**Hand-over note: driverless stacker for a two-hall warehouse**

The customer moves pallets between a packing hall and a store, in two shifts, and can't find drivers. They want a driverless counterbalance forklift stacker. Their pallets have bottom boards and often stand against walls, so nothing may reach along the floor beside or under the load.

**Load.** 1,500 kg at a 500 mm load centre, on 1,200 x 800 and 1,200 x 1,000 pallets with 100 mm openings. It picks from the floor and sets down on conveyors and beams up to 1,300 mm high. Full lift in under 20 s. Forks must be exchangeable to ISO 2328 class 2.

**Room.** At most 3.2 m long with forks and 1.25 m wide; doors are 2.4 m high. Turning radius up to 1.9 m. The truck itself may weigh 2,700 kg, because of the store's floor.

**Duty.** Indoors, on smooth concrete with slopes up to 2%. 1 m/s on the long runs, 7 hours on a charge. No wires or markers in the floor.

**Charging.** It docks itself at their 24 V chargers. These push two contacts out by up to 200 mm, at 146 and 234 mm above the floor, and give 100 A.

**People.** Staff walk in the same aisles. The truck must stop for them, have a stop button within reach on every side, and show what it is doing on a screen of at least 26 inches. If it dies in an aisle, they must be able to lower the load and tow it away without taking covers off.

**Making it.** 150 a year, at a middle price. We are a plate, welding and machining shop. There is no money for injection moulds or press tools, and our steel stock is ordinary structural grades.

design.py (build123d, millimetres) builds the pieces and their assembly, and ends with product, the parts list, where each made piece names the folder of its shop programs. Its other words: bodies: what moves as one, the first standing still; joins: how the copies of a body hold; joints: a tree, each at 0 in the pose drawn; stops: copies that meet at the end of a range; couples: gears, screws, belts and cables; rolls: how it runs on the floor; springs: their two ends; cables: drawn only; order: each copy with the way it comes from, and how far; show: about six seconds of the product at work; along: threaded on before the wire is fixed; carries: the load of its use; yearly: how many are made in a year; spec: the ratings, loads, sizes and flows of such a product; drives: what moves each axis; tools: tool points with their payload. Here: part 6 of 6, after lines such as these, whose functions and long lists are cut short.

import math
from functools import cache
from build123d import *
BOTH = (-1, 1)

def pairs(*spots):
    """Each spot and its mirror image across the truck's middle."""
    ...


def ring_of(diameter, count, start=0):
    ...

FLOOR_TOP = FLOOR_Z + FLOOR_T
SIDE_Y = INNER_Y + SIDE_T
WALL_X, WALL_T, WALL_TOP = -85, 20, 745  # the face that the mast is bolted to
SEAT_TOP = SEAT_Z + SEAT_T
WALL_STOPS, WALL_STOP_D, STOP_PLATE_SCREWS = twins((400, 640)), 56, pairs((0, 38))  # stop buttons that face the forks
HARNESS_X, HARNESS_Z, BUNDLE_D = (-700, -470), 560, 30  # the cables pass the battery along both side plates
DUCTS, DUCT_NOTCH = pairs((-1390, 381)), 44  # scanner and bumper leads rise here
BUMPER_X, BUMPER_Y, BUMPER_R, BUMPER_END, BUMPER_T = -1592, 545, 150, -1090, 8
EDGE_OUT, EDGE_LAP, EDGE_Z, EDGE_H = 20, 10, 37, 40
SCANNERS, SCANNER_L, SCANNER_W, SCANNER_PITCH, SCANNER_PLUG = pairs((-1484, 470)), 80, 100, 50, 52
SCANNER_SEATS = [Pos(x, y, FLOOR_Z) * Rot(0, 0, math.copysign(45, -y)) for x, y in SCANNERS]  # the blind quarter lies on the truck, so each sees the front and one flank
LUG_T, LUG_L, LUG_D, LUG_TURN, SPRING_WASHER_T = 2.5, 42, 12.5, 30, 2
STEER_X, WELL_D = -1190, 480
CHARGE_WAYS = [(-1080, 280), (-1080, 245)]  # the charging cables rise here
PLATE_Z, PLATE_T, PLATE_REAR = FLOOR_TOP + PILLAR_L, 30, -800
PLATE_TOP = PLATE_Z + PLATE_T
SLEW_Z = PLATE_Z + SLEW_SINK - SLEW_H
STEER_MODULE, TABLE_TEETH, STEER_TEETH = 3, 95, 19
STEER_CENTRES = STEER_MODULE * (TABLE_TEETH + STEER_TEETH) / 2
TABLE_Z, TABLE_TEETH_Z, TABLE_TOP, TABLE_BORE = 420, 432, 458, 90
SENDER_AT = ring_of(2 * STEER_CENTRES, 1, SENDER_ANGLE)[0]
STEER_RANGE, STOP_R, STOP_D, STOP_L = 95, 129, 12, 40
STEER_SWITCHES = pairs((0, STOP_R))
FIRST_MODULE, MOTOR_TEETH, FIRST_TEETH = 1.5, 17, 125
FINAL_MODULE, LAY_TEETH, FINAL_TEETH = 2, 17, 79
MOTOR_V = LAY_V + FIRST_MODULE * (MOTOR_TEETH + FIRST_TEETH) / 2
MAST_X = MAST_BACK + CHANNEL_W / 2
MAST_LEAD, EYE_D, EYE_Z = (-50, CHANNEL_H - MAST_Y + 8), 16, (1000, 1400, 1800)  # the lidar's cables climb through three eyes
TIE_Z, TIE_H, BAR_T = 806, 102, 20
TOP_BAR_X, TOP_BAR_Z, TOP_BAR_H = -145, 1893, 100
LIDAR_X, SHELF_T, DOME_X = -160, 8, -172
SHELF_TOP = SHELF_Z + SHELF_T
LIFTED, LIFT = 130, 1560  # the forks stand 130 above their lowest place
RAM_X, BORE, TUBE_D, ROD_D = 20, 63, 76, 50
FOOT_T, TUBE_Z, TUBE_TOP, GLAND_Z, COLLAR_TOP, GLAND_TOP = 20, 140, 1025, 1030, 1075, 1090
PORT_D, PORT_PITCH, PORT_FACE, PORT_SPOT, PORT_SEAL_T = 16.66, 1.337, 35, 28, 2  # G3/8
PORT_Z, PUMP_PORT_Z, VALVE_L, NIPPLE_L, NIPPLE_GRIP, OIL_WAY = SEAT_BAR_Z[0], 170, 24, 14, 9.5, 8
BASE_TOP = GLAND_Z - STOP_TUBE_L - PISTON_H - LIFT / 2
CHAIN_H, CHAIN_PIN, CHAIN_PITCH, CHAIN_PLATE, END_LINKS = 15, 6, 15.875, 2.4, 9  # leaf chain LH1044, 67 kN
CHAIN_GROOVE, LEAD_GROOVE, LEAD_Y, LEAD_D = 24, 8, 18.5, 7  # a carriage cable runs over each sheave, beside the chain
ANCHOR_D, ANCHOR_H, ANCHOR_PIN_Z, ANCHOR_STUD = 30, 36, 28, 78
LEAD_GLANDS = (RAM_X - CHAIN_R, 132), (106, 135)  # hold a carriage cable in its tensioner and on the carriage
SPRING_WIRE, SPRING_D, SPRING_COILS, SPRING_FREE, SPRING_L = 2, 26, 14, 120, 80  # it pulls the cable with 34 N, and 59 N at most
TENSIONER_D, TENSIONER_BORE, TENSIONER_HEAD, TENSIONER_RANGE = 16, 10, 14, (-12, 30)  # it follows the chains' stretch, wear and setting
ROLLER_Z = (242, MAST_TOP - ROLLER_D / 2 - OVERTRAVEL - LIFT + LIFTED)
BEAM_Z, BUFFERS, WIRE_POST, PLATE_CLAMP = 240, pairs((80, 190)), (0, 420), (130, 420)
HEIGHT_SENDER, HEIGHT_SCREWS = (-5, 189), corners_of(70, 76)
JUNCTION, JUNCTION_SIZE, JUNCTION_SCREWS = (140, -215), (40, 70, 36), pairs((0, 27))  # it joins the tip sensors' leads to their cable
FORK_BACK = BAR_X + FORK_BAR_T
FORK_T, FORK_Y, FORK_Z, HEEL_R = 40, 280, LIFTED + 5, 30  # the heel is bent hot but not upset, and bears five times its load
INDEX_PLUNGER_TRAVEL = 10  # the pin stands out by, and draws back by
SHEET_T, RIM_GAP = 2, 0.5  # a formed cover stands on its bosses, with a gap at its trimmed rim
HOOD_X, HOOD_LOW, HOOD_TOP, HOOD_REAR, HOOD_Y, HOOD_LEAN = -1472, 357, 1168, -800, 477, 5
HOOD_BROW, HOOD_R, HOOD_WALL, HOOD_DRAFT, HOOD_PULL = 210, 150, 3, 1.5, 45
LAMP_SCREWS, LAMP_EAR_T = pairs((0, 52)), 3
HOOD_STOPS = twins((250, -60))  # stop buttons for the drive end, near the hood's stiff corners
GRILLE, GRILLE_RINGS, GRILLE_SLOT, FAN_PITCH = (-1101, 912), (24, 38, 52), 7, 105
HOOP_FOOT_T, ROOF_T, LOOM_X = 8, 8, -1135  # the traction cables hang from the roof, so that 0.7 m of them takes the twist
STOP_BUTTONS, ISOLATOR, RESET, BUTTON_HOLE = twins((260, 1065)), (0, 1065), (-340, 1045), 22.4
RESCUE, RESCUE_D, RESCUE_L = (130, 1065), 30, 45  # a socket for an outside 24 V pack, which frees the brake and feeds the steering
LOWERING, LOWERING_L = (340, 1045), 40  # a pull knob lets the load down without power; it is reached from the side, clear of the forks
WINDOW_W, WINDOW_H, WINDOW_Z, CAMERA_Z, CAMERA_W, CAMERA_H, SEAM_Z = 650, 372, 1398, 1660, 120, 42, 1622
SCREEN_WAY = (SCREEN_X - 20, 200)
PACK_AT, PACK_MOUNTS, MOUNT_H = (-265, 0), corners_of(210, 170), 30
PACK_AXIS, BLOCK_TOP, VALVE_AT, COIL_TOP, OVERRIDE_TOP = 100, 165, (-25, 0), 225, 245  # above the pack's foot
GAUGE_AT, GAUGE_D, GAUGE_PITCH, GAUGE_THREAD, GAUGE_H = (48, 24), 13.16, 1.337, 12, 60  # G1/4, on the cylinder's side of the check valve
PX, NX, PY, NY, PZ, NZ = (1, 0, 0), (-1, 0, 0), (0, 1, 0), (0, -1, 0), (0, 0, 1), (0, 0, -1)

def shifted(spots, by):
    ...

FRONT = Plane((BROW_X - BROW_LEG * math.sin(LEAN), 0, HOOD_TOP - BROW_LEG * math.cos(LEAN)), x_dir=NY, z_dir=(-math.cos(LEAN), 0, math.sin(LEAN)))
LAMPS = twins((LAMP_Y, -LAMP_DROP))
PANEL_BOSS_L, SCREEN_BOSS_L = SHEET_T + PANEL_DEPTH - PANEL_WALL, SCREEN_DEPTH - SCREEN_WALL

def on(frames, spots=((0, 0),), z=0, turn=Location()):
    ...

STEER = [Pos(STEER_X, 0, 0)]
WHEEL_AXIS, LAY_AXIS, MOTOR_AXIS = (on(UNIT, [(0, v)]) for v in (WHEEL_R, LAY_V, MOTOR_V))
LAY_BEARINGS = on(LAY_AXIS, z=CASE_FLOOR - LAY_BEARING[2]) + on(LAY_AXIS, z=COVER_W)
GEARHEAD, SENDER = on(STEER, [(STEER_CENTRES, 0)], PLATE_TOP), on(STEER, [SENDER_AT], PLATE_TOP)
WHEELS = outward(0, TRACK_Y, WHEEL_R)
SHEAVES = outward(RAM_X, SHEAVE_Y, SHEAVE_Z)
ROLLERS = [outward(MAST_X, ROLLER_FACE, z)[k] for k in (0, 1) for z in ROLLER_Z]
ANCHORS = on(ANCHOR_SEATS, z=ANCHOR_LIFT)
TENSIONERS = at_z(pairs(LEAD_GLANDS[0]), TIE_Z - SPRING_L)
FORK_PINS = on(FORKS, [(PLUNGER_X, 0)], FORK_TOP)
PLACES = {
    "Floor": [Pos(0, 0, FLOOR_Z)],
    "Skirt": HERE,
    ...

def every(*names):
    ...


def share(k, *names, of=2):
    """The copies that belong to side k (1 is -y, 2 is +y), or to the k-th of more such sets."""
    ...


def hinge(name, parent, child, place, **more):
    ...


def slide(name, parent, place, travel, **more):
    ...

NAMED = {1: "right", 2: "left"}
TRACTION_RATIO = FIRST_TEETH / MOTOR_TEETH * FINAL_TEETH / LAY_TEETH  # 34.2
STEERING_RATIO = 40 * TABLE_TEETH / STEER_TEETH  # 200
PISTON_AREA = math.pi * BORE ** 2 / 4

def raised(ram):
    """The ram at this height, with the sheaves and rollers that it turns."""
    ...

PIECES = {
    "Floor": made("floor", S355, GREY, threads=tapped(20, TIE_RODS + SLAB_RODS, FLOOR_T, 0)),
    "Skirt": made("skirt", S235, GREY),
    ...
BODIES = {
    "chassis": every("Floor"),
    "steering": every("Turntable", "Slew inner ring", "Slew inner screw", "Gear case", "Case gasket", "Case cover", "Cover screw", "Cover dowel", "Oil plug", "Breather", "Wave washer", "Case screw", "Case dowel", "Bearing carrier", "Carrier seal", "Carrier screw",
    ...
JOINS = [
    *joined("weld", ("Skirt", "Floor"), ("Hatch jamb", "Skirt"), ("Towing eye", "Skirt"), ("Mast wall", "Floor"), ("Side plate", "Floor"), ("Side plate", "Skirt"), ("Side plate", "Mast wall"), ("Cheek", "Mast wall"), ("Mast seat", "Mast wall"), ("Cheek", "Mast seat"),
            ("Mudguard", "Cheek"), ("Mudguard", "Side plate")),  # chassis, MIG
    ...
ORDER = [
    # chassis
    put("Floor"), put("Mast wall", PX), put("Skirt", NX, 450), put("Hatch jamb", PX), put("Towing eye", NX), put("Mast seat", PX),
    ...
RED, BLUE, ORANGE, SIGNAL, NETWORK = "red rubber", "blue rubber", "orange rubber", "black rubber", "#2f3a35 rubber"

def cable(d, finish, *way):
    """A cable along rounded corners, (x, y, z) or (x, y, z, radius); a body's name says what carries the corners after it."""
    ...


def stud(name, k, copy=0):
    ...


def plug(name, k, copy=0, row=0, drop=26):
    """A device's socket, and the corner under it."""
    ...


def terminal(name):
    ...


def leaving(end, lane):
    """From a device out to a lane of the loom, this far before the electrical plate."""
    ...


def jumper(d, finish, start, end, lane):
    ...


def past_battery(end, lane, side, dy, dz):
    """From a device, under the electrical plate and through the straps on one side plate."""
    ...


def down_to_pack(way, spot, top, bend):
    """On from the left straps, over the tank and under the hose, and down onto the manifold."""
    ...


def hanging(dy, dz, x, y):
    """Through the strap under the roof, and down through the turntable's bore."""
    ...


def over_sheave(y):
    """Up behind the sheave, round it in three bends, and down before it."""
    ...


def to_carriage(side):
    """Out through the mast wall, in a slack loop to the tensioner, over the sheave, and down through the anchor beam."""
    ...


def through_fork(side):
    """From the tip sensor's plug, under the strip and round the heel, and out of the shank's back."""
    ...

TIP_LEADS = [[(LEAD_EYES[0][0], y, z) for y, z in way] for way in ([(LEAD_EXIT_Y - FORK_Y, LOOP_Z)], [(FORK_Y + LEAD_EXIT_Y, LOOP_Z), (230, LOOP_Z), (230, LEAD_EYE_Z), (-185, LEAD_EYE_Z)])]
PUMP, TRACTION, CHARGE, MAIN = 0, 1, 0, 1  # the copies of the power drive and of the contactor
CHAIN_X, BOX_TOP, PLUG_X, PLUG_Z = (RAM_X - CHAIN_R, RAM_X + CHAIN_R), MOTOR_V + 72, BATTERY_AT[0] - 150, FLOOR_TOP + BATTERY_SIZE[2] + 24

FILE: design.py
ISOLATOR_X, SCREEN_LEAD = HOOD_REAR - SHEET_T - 80, lambda dx, dy, z: (SCREEN_WAY[0] + dx, SCREEN_WAY[1] + dy, z)
MAIN_D, BRANCH_D = 15, 11  # 70 and 35 mm2
BUNDLE, STOP_BACK = ring_of(17, 6), 45  # the places of six cables in the right straps; the depth of a stop button's contacts
TREFOIL, LOOM_LANE, TO_PUMP = ring_of(12, 3, 90), 237, FLOOR_TOP + MOUNT_H + PACK_AXIS
BESIDE_TREFOIL, CONTROL_BEND = ring_of(23.4, 3, 30), 50  # the places of three thin cables in the left straps; the control cable's least radius
RESCUE_POLES = [[(HOOD_REAR - RESCUE_L, y, z)] for y, z in shifted(ring_of(12, 3, 90), RESCUE)]

# Supply rails; the power cables are insulated for 125 C
#   Traction rail: battery, 25.6 V 250 Ah, 300 A fuse, 350 A isolator and main contactor; 70 mm2, good for 330 A, as far as the
#   traction drive and the fuse block; 280 A with all drives at their rating.
#   Lift rail: main contactor, 160 A fuse; 35 mm2, good for 210 A.
#   Steering rail: main contactor, 30 A fuse, 25.6 V; 4 mm2 out and back.
#   Control rail: isolator, ahead of the main contactor, 15 A fuse, 2.5 mm2 out and back; converter, isolated 24 V 12.5 A, of which
#   9.5 A are used by radio switch, safety controller, computer, IO board and speed monitor; each of their cables has both cores, 1.5 mm2.
#   Logic rail: isolator, ahead of the main contactor, 5 A fuse, 1.5 mm2 to all three drives, which so stay on the bus through a stop.
#   Precharge: isolator, 5 A fuse, relay and 10 ohm round the main contactor: 2.6 A at most, and the drives' 45 mF reach 95% in 1.4 s.
#   The contactor closes when the drives report that, on about 110 A.
#   Rescue rail: with the isolator open, an outside 24 V pack at the rescue socket feeds these rails and the steering, by a 30 A fuse
#   and 4 mm2. Its hold-to-run button frees the brake by the socket's other two poles, which reach the coil's terminals through a diode.
#   Charging rail: charging plates, 29 V 100 A, the charge contactor, which is open until the truck has docked, 125 A fuse; 35 mm2.
#   The frame carries no current: both poles are insulated from it.
# Loads, their driver or input, and their cable
#   Traction motor, 120 A rated and 300 A peak: power drive 2; three cores of 25 mm2 through the turntable's bore.
#   Brake, 1.25 A: safe brake output of power drive 2. Motor encoder: speed monitor, which passes its signal on to that drive.
#   Their two cables go through the same bore.
#   Pump motor, 130 A: power drive 1; three cores of 25 mm2 along the left side plate.
#   Steering motor, 21 A rated and 55 A peak, and its encoder: steering drive; a power and an encoder cable.
#   Angle encoder, height encoder and pressure sensor, 2 W each: one cable each to the speed monitor, with 24 V of the control rail and
#   CANopen Safety, so that they work with the main contactor open. Monitor, drives, IO board and battery report on the computer's CAN bus.
#   Stop buttons (two on the tower's back, two on the mast wall, two on the hood), bumper edge and scanners: two-channel inputs of
#   the safety controller. Reset button, steering switches, the main contactor's mirror contact, which bars a restart if the tips have
#   welded, and, through the junction box and a cable of their own, the fork tip sensors: its single, tested inputs.
#   Its outputs close the precharge relay, hold the main contactor in, lift the three drives' safe torque off and feed the IO board's safe
#   feed terminal, the only source of the lowering valve's plus; without them the brake closes and the valve shuts, whatever the board does.
#   Speed monitor: gives the safety controller speed, direction, steering angle, height and load, and links it to the computer by Ethernet.
#   By these the controller picks the scanners' fields, down to the docking field under 0.1 m/s, and stops the truck if it
#   passes 0.3 m/s forks first or with the forks above 500.
#   Overload: each pallet is weighed 20 mm off its place. Above 112 bar (1575 kg), or 100 bar (1390 kg) for one taken by its short side,
#   the controller bars lift and travel and lets it down only; so 530 kg or more stay on the drive wheel.
#   Lowering valve 1 A, charge contactor 0.5 A, beacon, lamps, fan and sounder: low-side outputs of the IO board.
# Lidar, camera and pallet camera, 20 W in all: power over Ethernet from the radio switch. Display.
CABLES = [
    *[cable(CHAIN_H, "blackened steel", mast.position, *over_sheave(mast.position.Y), carriage.position)
      for ends in [on(ANCHORS, z=ANCHOR_PIN_Z + END_LINKS * CHAIN_PITCH + CHAIN_H / 2)] for mast, carriage in zip(ends[:2], ends[2:])],
    # draw wire
    cable(1, "steel", (WIRE_POST[0], HEIGHT_SENDER[1] + 20, SEAT_TOP + 100), "carriage", (WIRE_POST[0], HEIGHT_SENDER[1] + 20, WIRE_POST[1] - 4)),
    # traction, lift and charging rails
    cable(MAIN_D, RED, (PLUG_X, 195, PLUG_Z), (-1050, 195, PLUG_Z), *reversed(leaving(stud("Fuse block", 3), 212))),
    cable(MAIN_D, BLUE, (PLUG_X, 215, PLUG_Z), (-985, 215, PLUG_Z), *reversed(leaving(stud("Power drive", 1, TRACTION), 147))),
    jumper(MAIN_D, RED, stud("Fuse block", 4), [(ISOLATOR_X, -18, ISOLATOR[1])], 110),
    jumper(MAIN_D, RED, [(ISOLATOR_X, 18, ISOLATOR[1])], stud("Contactor", 1, MAIN), 140),
    jumper(MAIN_D, RED, stud("Contactor", 0, MAIN), stud("Power drive", 0, TRACTION), 175),
    jumper(MAIN_D, RED, stud("Contactor", 0, MAIN), stud("Fuse block", 2), 160),
    jumper(BRANCH_D, RED, stud("Fuse block", 1), stud("Power drive", 0, PUMP), 128),
    jumper(BRANCH_D, BLUE, stud("Power drive", 1, TRACTION), stud("Power drive", 1, PUMP), 125),
    jumper(BRANCH_D, RED, stud("Contactor", 1, CHARGE), stud("Fuse block", 0), 196),
    *[cable(BRANCH_D, finish, mouth, (mouth.X, riser, mouth.Z + (riser - mouth.Y) * math.tan(math.radians(LUG_TURN))), (mouth.X, riser, z), (-1315, bend, z), (x, y, z), (x, y, 620), *reversed(leaving(end, 225)))
      for finish, lug, riser, bend, (x, y), end in zip((BLUE, RED), on(PLACES["Cable lug"], [(LUG_L, 0)], LUG_D / 2), (135, 105), (255, 232), CHARGE_WAYS, (stud("Power drive", 1, PUMP), stud("Contactor", 0, CHARGE)))
      for mouth, z in [(lug.position, PLATE_Z - 35)]],
    # motors, brake and encoders
    *[cable(10, ORANGE, *leaving(stud("Power drive", 2 + k, TRACTION), LOOM_LANE), *hanging(*TREFOIL[k], x, 0), (x, 0, BOX_TOP)) for k in range(3) for x in [STEER_X + 18 * (k - 1)]],
    *[cable(5, SIGNAL, *leaving(end, LOOM_LANE + 16), (LOOM_X + 60, -10 * dx, 1000), *hanging(dx, 6, STEER_X + dx, 37), (STEER_X + dx, 37, TABLE_Z - 8), (STEER_X + dx, y, TABLE_Z - 8), (STEER_X + dx, y, MOTOR_V + top))
      for end, dx, y, top in ((plug("Power drive", 2, TRACTION), -10, 185, 63), (plug("Speed monitor", 1), 10, 215, 26))],
    jumper(5, SIGNAL, plug("Speed monitor", 0), plug("Power drive", 3, TRACTION), 100),
    *[cable(10, ORANGE, *past_battery(stud("Power drive", 2 + k, PUMP), 135 + 12 * k, 1, *TREFOIL[k]), (x, -197, HARNESS_Z), (x, -197, TO_PUMP + 84)) for k in range(3) for x in [PACK_AT[0] + 18 * (1 - k)]],
    *[cable(d, finish, *leaving(plug("Steering drive", k), 80), (-960, 80, z), (STEER_X + STEER_CENTRES, 80, z), (STEER_X + STEER_CENTRES, 44, z)) for k, d, finish, z in ((0, 7, ORANGE, PLATE_TOP + 156), (1, 5, SIGNAL, PLATE_TOP + 170))],
    cable(5, SIGNAL, *leaving(plug("Speed monitor", 5), 106), (-950, 70, 630), (STEER_X + SENDER_AT[0], SENDER_AT[1], 630), (STEER_X + SENDER_AT[0], SENDER_AT[1], PLATE_TOP + 60)),
    cable(5, SIGNAL, *past_battery(plug("Speed monitor", 6), 112, 1, *BESIDE_TREFOIL[0]), (-130, 165, HARNESS_Z), (-130, 165, 175), (-20, 165, 175), (-20, 165, SEAT_TOP + 85)),
    cable(5, SIGNAL, *down_to_pack(past_battery(plug("Speed monitor", 7), 120, 1, *BESIDE_TREFOIL[1]), GAUGE_AT, BLOCK_TOP + GAUGE_H, 20)),
    # logic rail and precharge
    *[jumper(4, RED, start, end, lane) for start, end, lane in (
        (plug("Fuse block", 3), plug("Power drive", 1, TRACTION), 104), (plug("Power drive", 1, TRACTION, 1), plug("Power drive", 1, PUMP), 98), (plug("Power drive", 1, TRACTION, -1), plug("Steering drive", 5), 66),
        (plug("Fuse block", 4), plug("Precharge unit", 0), 92), (plug("Precharge unit", 1), stud("Contactor", 0, MAIN), 122))],
    # rescue rail, brake release and hand lowering
    jumper(7, RED, RESCUE_POLES[0], plug("Fuse block", 5), 88),
    jumper(7, BLUE, RESCUE_POLES[1], stud("Power drive", 1, TRACTION), 185),
    jumper(4, SIGNAL, RESCUE_POLES[2], plug("Power drive", 2, TRACTION, 1), 205),
    cable(5, "black plastic", *down_to_pack([(*corner, CONTROL_BEND) for corner in past_battery([(HOOD_REAR - LOWERING_L, *LOWERING)], 190, 1, *BESIDE_TREFOIL[2])], VALVE_AT, OVERRIDE_TOP, CONTROL_BEND)),
    # steering and control rails, bus and network
    jumper(7, RED, plug("Fuse block", 0), plug("Steering drive", 3), 95),
    jumper(7, RED, stud("Contactor", 1, MAIN), plug("Fuse block", 2), 112),
    jumper(6, RED, plug("Fuse block", 1), plug("Converter", 0), 68),
    *[jumper(d, BLUE, end, stud("Power drive", 1, TRACTION), lane) for d, end, lane in ((7, plug("Steering drive", 4), 115), (6, plug("Converter", 0, row=1), 135))],
    *[jumper(5, RED, plug("Converter", k), end, lane) for k, end, lane in ((1, plug("Radio switch", 0), 110), (2, plug("Safety controller", 0), 102), (3, plug("Computer", 0), 94), (4, terminal("supply"), 60), (5, plug("Speed monitor", 8), 78))],
    *[jumper(5, NETWORK, start, end, lane) for start, end, lane in (
        (plug("Computer", 1), terminal("CAN"), 70), (terminal("CAN"), plug("Steering drive", 2, row=-1), 62), (plug("Steering drive", 2), plug("Power drive", 4, TRACTION), 74),
        (plug("Power drive", 4, TRACTION, 1), plug("Power drive", 4, PUMP), 82), (plug("Computer", 2), plug("Radio switch", 1), 118),
        (plug("Speed monitor", 2), plug("Computer", 1, row=1), 84), (plug("Speed monitor", 3), plug("Radio switch", 5), 134), (plug("Speed monitor", 4), plug("Safety controller", 2), 86))],
    cable(5, NETWORK, *plug("Power drive", 2, PUMP, drop=55), (-790, 280, 561), (-770, 280, PLUG_Z), (PLUG_X, 280, PLUG_Z)),
    # stop circuit
    jumper(5, SIGNAL, *[[(HOOD_REAR - SHEET_T - STOP_BACK, y, z + 10)] for y, z in STOP_BUTTONS], 160),
    jumper(5, SIGNAL, [(HOOD_REAR - SHEET_T - STOP_BACK, STOP_BUTTONS[0][0], STOP_BUTTONS[0][1] - 10)], plug("Safety controller", 1), 126),
    cable(5, SIGNAL, *past_battery(plug("Safety controller", 4, row=1), 104, -1, *BUNDLE[0]), *[(x, WALL_STOPS[0][0], WALL_STOPS[0][1] - 10) for x in (-200, WALL_X - STOP_BACK)]),
    cable(5, SIGNAL, *[corner for (y, z), order in zip(WALL_STOPS, (1, -1)) for corner in [(WALL_X - STOP_BACK, y, z + 10), (-155, y, z + 10), (-155, y, z + 60), (-115, 0.8 * y, z + 60)][::order]]),
    jumper(4, SIGNAL, [(HOOD_REAR - SHEET_T - 26, *RESET)], plug("Safety controller", 1, row=-1), 96),
    *[jumper(4, SIGNAL, plug("Safety controller", 0, row=row), end, lane) for row, end, lane in ((1, plug("Contactor", 0, MAIN), 116), (-1, plug("Power drive", 0, TRACTION), 108))],
    *[jumper(4, SIGNAL, plug("Safety controller", 6, row=row), end, lane) for row, end, lane in ((1, plug("Contactor", 1, MAIN), 130), (-1, plug("Precharge unit", 2), 98))],
    jumper(4, SIGNAL, plug("Safety controller", 1, row=1), terminal("safe feed"), 88),
    *[jumper(4, SIGNAL, plug("Power drive", 0, TRACTION, row), end, 90) for row, end in ((1, plug("Power drive", 0, PUMP)), (-1, plug("Steering drive", 3, row=1)))],
    *[cable(5, SIGNAL, at, (at.X, at.Y, 40), (x - 4, y, 40), (x - 4, y, 735 + 8 * k), (-1255, 0.8 * y, 735 + 8 * k), *[(-1255, -250, 743)] * k, *reversed(leaving(plug("Safety controller", 4 - k), 150)))
      for k, (seat, (x, y)) in enumerate(zip(on(SCANNER_SEATS, [(SCANNER_PLUG, 0)], 2), DUCTS)) for at in [seat.position]],
    cable(4, SIGNAL, (DUCTS[0][0] + 4, EDGE_LAP - BUMPER_Y, 43), (DUCTS[0][0] + 4, DUCTS[0][1], 43), (DUCTS[0][0] + 4, DUCTS[0][1], 727), (-1290, -380, 727), *reversed(leaving(plug("Safety controller", 5), 150))),
    *[cable(4, SIGNAL, (STEER_X, y, TABLE_TOP + STOP_L + 32), (STEER_X, y, 590), (-1120, 0.6 * y, 595 + 5 * row), (-1100, -160, 600 + 5 * row), *reversed(leaving(plug("Safety controller", 2, row=row), 150)))
      for row, (_, y) in zip(BOTH, STEER_SWITCHES)],
    cable(5, SIGNAL, *[FRONT.from_local_coords((u, v + 10, -HOOD_WALL - depth)) for (u, v), depths in zip(HOOD_STOPS, ((STOP_BACK, 80), (80, STOP_BACK))) for depth in depths]),
    cable(5, SIGNAL, *[FRONT.from_local_coords((HOOD_STOPS[1][0], HOOD_STOPS[1][1] - 10, -HOOD_WALL - depth)) for depth in (STOP_BACK, 80)], *reversed(leaving(plug("Safety controller", 5, row=1), 170))),
    # the IO board's loads
    cable(4, SIGNAL, *past_battery(terminal("valve"), 50, -1, *BUNDLE[4]), (PACK_AT[0] - 25, -50, HARNESS_Z - 30), (PACK_AT[0] - 25, -50, TO_PUMP + 105), (PACK_AT[0] - 25, -19, TO_PUMP + 105)),
    jumper(4, SIGNAL, terminal("charge contactor"), plug("Contactor", 0, CHARGE), 100),
    *[cable(4, SIGNAL, *[FRONT.from_local_coords((*lamp, -HOOD_WALL - depth)) for depth in (PANEL_BOSS_L + LAMP_EAR_T, 70)], *reversed(leaving(terminal(name), 260))) for name, lamp in zip(("left lamp", "right lamp"), LAMPS)],
    cable(3, SIGNAL, (GRILLE[0] + 60, 12 - SIDE_Y, GRILLE[1]), (GRILLE[0] + 90, 12 - SIDE_Y, GRILLE[1]), *reversed(leaving(terminal("fan"), 170))),
    cable(4, SIGNAL, (GRILLE[0], SIDE_Y - 45, GRILLE[1]), (GRILLE[0], 300, GRILLE[1]), *reversed(leaving(terminal("sounder"), 245))),
    # screen
    cable(7, SIGNAL, *leaving(plug("Computer", 3), 146), SCREEN_LEAD(0, -5, 1020), SCREEN_LEAD(0, -5, 1205), SCREEN_LEAD(0, -50, 1240), SCREEN_LEAD(0, -50, WINDOW_Z - 125)),
    cable(5, NETWORK, *leaving(plug("Radio switch", 4), 160), (-1000, -200, 1000), SCREEN_LEAD(-4, 4, 1060), SCREEN_LEAD(-4, 4, 1610), (SCREEN_WAY[0] - 4, 20, 1610), (SCREEN_WAY[0] - 4, 20, CAMERA_Z - CAMERA_H / 2 + 1)),
    # mast and carriage
    *[cable(d, finish, *past_battery(end, 66, -1, *BUNDLE[1 + (dz < 0)]), (-200, -250, 640 + dz), (x, -250, 640 + dz), (x, MAST_LEAD[1], 720), (x, MAST_LEAD[1], 1943 + dz), (x, -120, 1943 + dz), (top[0], -120, 1943 + dz), (*top[:2], 1943 + dz), top)
      for d, finish, end, dz, x, top in ((6, NETWORK, plug("Radio switch", 3), 4, MAST_LEAD[0] + 2, (LIDAR_X - 4, 0, SHELF_TOP)), (4, SIGNAL, terminal("beacon"), -4, MAST_LEAD[0] - 3.2, (DOME_X, 0, TOP_BAR_Z - SHELF_T + 14)))],
    cable(LEAD_D, NETWORK, *past_battery(plug("Radio switch", 2), 85, -1, *BUNDLE[3]), *to_carriage(1), (128, 85, BEAM_Z - 27), (128, 50, BEAM_Z - 27)),
    cable(LEAD_D, SIGNAL, *past_battery(plug("Safety controller", 3, row=1), 95, -1, *BUNDLE[5]), *to_carriage(-1), (JUNCTION[0] - 5, JUNCTION[1] + JUNCTION_SIZE[1] / 2, BEAM_Z - 27)),
    *[cable(3, SIGNAL, *through_fork(side), *across, *[(JUNCTION[0], JUNCTION[1] + 1.7 * side, z) for z in (across[-1][2], BEAM_Z)]) for side, across in zip(BOTH, TIP_LEADS)],
]

product = {
    "name": "Autonomous counterbalance stacker, 1500 kg",
    "yearly": 150,
    "pieces": PIECES,
    "bodies": BODIES,
    "joins": JOINS,
    "joints": [
        hinge("steering", "chassis", "steering", STEER[0] * Pos(0, 0, SLEW_Z), axis=PZ, range=[-STEER_RANGE, STEER_RANGE]),
        hinge("steering pinion", "chassis", "steering pinion", GEARHEAD[0], axis=PZ),
        hinge("angle pinion", "chassis", "angle pinion", SENDER[0], axis=PZ),
        hinge("traction", "steering", "drive wheel", WHEEL_AXIS[0]),
        hinge("lay shaft", "steering", "lay shaft", LAY_BEARINGS[0]),
        hinge("rotor", "steering", "rotor", MOTOR_AXIS[0]),
        *[hinge(f"{NAMED[k]} wheel", "chassis", f"{NAMED[k]} wheel", WHEELS[k - 1]) for k in NAMED],
        {"name": "ram", "type": "slide", "on": "chassis", "moves": "ram", "at": (RAM_X, 0, GLAND_Z), "axis": PZ, "range": [-LIFTED / 2, (LIFT - LIFTED) / 2]},
        {"name": "lift", "type": "slide", "on": "chassis", "moves": "carriage", "at": (MAST_X, 0, ROLLER_Z[0]), "axis": PZ, "range": [-LIFTED, LIFT - LIFTED]},
        *[hinge(f"{NAMED[k]} sheave", "ram", f"{NAMED[k]} sheave", SHEAVES[k - 1]) for k in NAMED],
        *[hinge(f"roller {k}", "carriage", f"roller {k}", roller) for k, roller in enumerate(ROLLERS, 1)],
        *[slide(f"{NAMED[k]} fork pin", "carriage", FORK_PINS[k - 1], (0, INDEX_PLUNGER_TRAVEL), holds_by=share(k, "Fork pin", "Fork pin body")) for k in NAMED],
        *[slide(f"{NAMED[k]} tensioner", "chassis", TENSIONERS[k - 1], TENSIONER_RANGE, holds_by="load") for k in NAMED],  # the cable holds it against its spring
    ],
    "stops": [
        {"joint": "steering", "at": STEER_RANGE, "between": ["Steering stop-1", "Steering stop-2"]},
        {"joint": "steering", "at": -STEER_RANGE, "between": ["Steering stop-1", "Steering stop-3"]},
        {"joint": "ram", "at": -LIFTED / 2, "between": ["Piston-1", "Cylinder base-1"]},
        {"joint": "ram", "at": (LIFT - LIFTED) / 2, "between": ["Stop tube-1", "Gland-1"]},
        {"joint": "lift", "at": -LIFTED, "between": ["Anchor beam-1", "Buffer-1"]},
        *[{"joint": f"{NAMED[k]} tensioner", "at": end, "between": [f"{name}-{k}", "Saddle-1"]} for k in NAMED for end, name in zip(TENSIONER_RANGE, ("Tensioner circlip", "Tensioner"))],
    ],
    "springs": [{"copy": f"Tensioner spring-{k}", "from": [f"{NAMED[k]} tensioner", (*spot, TIE_Z - SPRING_L)], "to": ["chassis", (*spot, TIE_Z)]} for k, spot in zip(NAMED, pairs(LEAD_GLANDS[0]))],
    "couples": [
        {"follows": "steering pinion", "drive": "steering", "ratio": -TABLE_TEETH / STEER_TEETH, "between": ["Steering pinion-1", "Turntable-1"]},
        {"follows": "angle pinion", "drive": "steering", "ratio": -TABLE_TEETH / STEER_TEETH, "between": ["Angle pinion-1", "Turntable-1"]},
        {"follows": "lay shaft", "drive": "traction", "ratio": -FINAL_TEETH / LAY_TEETH, "between": ["Lay shaft-1", "Final gear-1"]},
        {"follows": "rotor", "drive": "lay shaft", "ratio": -FIRST_TEETH / MOTOR_TEETH, "between": ["Motor pinion-1", "First gear-1"]},
        {"follows": "lift", "drive": "ram", "ratio": 2, "cable": True},  # two leaf chains
    ],
    "rolls": {"along": PX, "wheels": [["traction", "Drive tyre-1"], ["right wheel", "Load tyre-1"], ["left wheel", "Load tyre-2"]], "driven_by": "traction"},
    "drives": [
        # 8 and 20 N m at the motor, 3000 rpm, 94% through two stages: 1.15 m/s
        # The 16 N m brake gives 4.4 kN at the tyre, 11% of the laden weight: 0.6 m from full speed with the drive end first.
        # Forks first the tyre's grip decides, 0.7 m/s2: 0.11 m from 0.3 m/s with the response time. It is for floors that slope 3% at most.
        {"joint": "traction", "by": ["Traction stator-1", "Traction rotor-1"], "rated": round(8 * 0.94 * TRACTION_RATIO), "peak": round(20 * 0.94 * TRACTION_RATIO), "speed": round(3000 * 6 / TRACTION_RATIO), "brake": True},
        # 1.27 and 3.2 N m at the motor, 3000 rpm, 88% through head and pinion
        {"joint": "steering", "by": ["Steering motor-1", "Steering shaft-1"], "rated": round(1.27 * 0.88 * STEERING_RATIO), "peak": round(3.2 * 0.88 * STEERING_RATIO), "speed": round(3000 * 6 / STEERING_RATIO)},
        # 120 bar working and 135 at the relief valve, 9.5 l/min: 100 mm/s at the forks. The brake is the check valve, which holds the load
        {"joint": "ram", "by": ["Cylinder tube-1", "Piston rod-1"], "rated": round(12 * PISTON_AREA), "peak": round(13.5 * PISTON_AREA), "speed": 50, "brake": True},
    ],
    "tools": [{"on": "Fork-1", "at": (FORK_BACK + FORK_T + 500, 0, FORK_Z + FORK_T), "payload_kg": 1500}],
    "carries": [{"on": every("Fork"), "newtons": 14715}],
    "cables": CABLES,
    "order": ORDER,
    "show": [
        {"move": {"steering": 70}, "seconds": 0.7},
        {"move": {"steering": 0, **raised(-LIFTED / 4)}, "seconds": 0.7},
        {"move": {"traction": 450}, "seconds": 1.2},
        {"light": True, "move": raised((LIFT - LIFTED) / 2), "seconds": 2},
        {"move": {"traction": 0}, "seconds": 1},
        {"move": raised(0), "seconds": 1.4},
    ],
    "spec": {"size": [2862, 1130, 2108], "grams": 2200000, "volts": 24, "run_hours": 7, "loads": [{"in": "Cylinder tube-1", "bar": 135}],
             "flows": [{"of": "oil", "bar": 135, "in": (RAM_X - PORT_FACE - 40, 0, PORT_Z), "out": (RAM_X, 0, BASE_TOP + 20), "bore": 7}]},
}
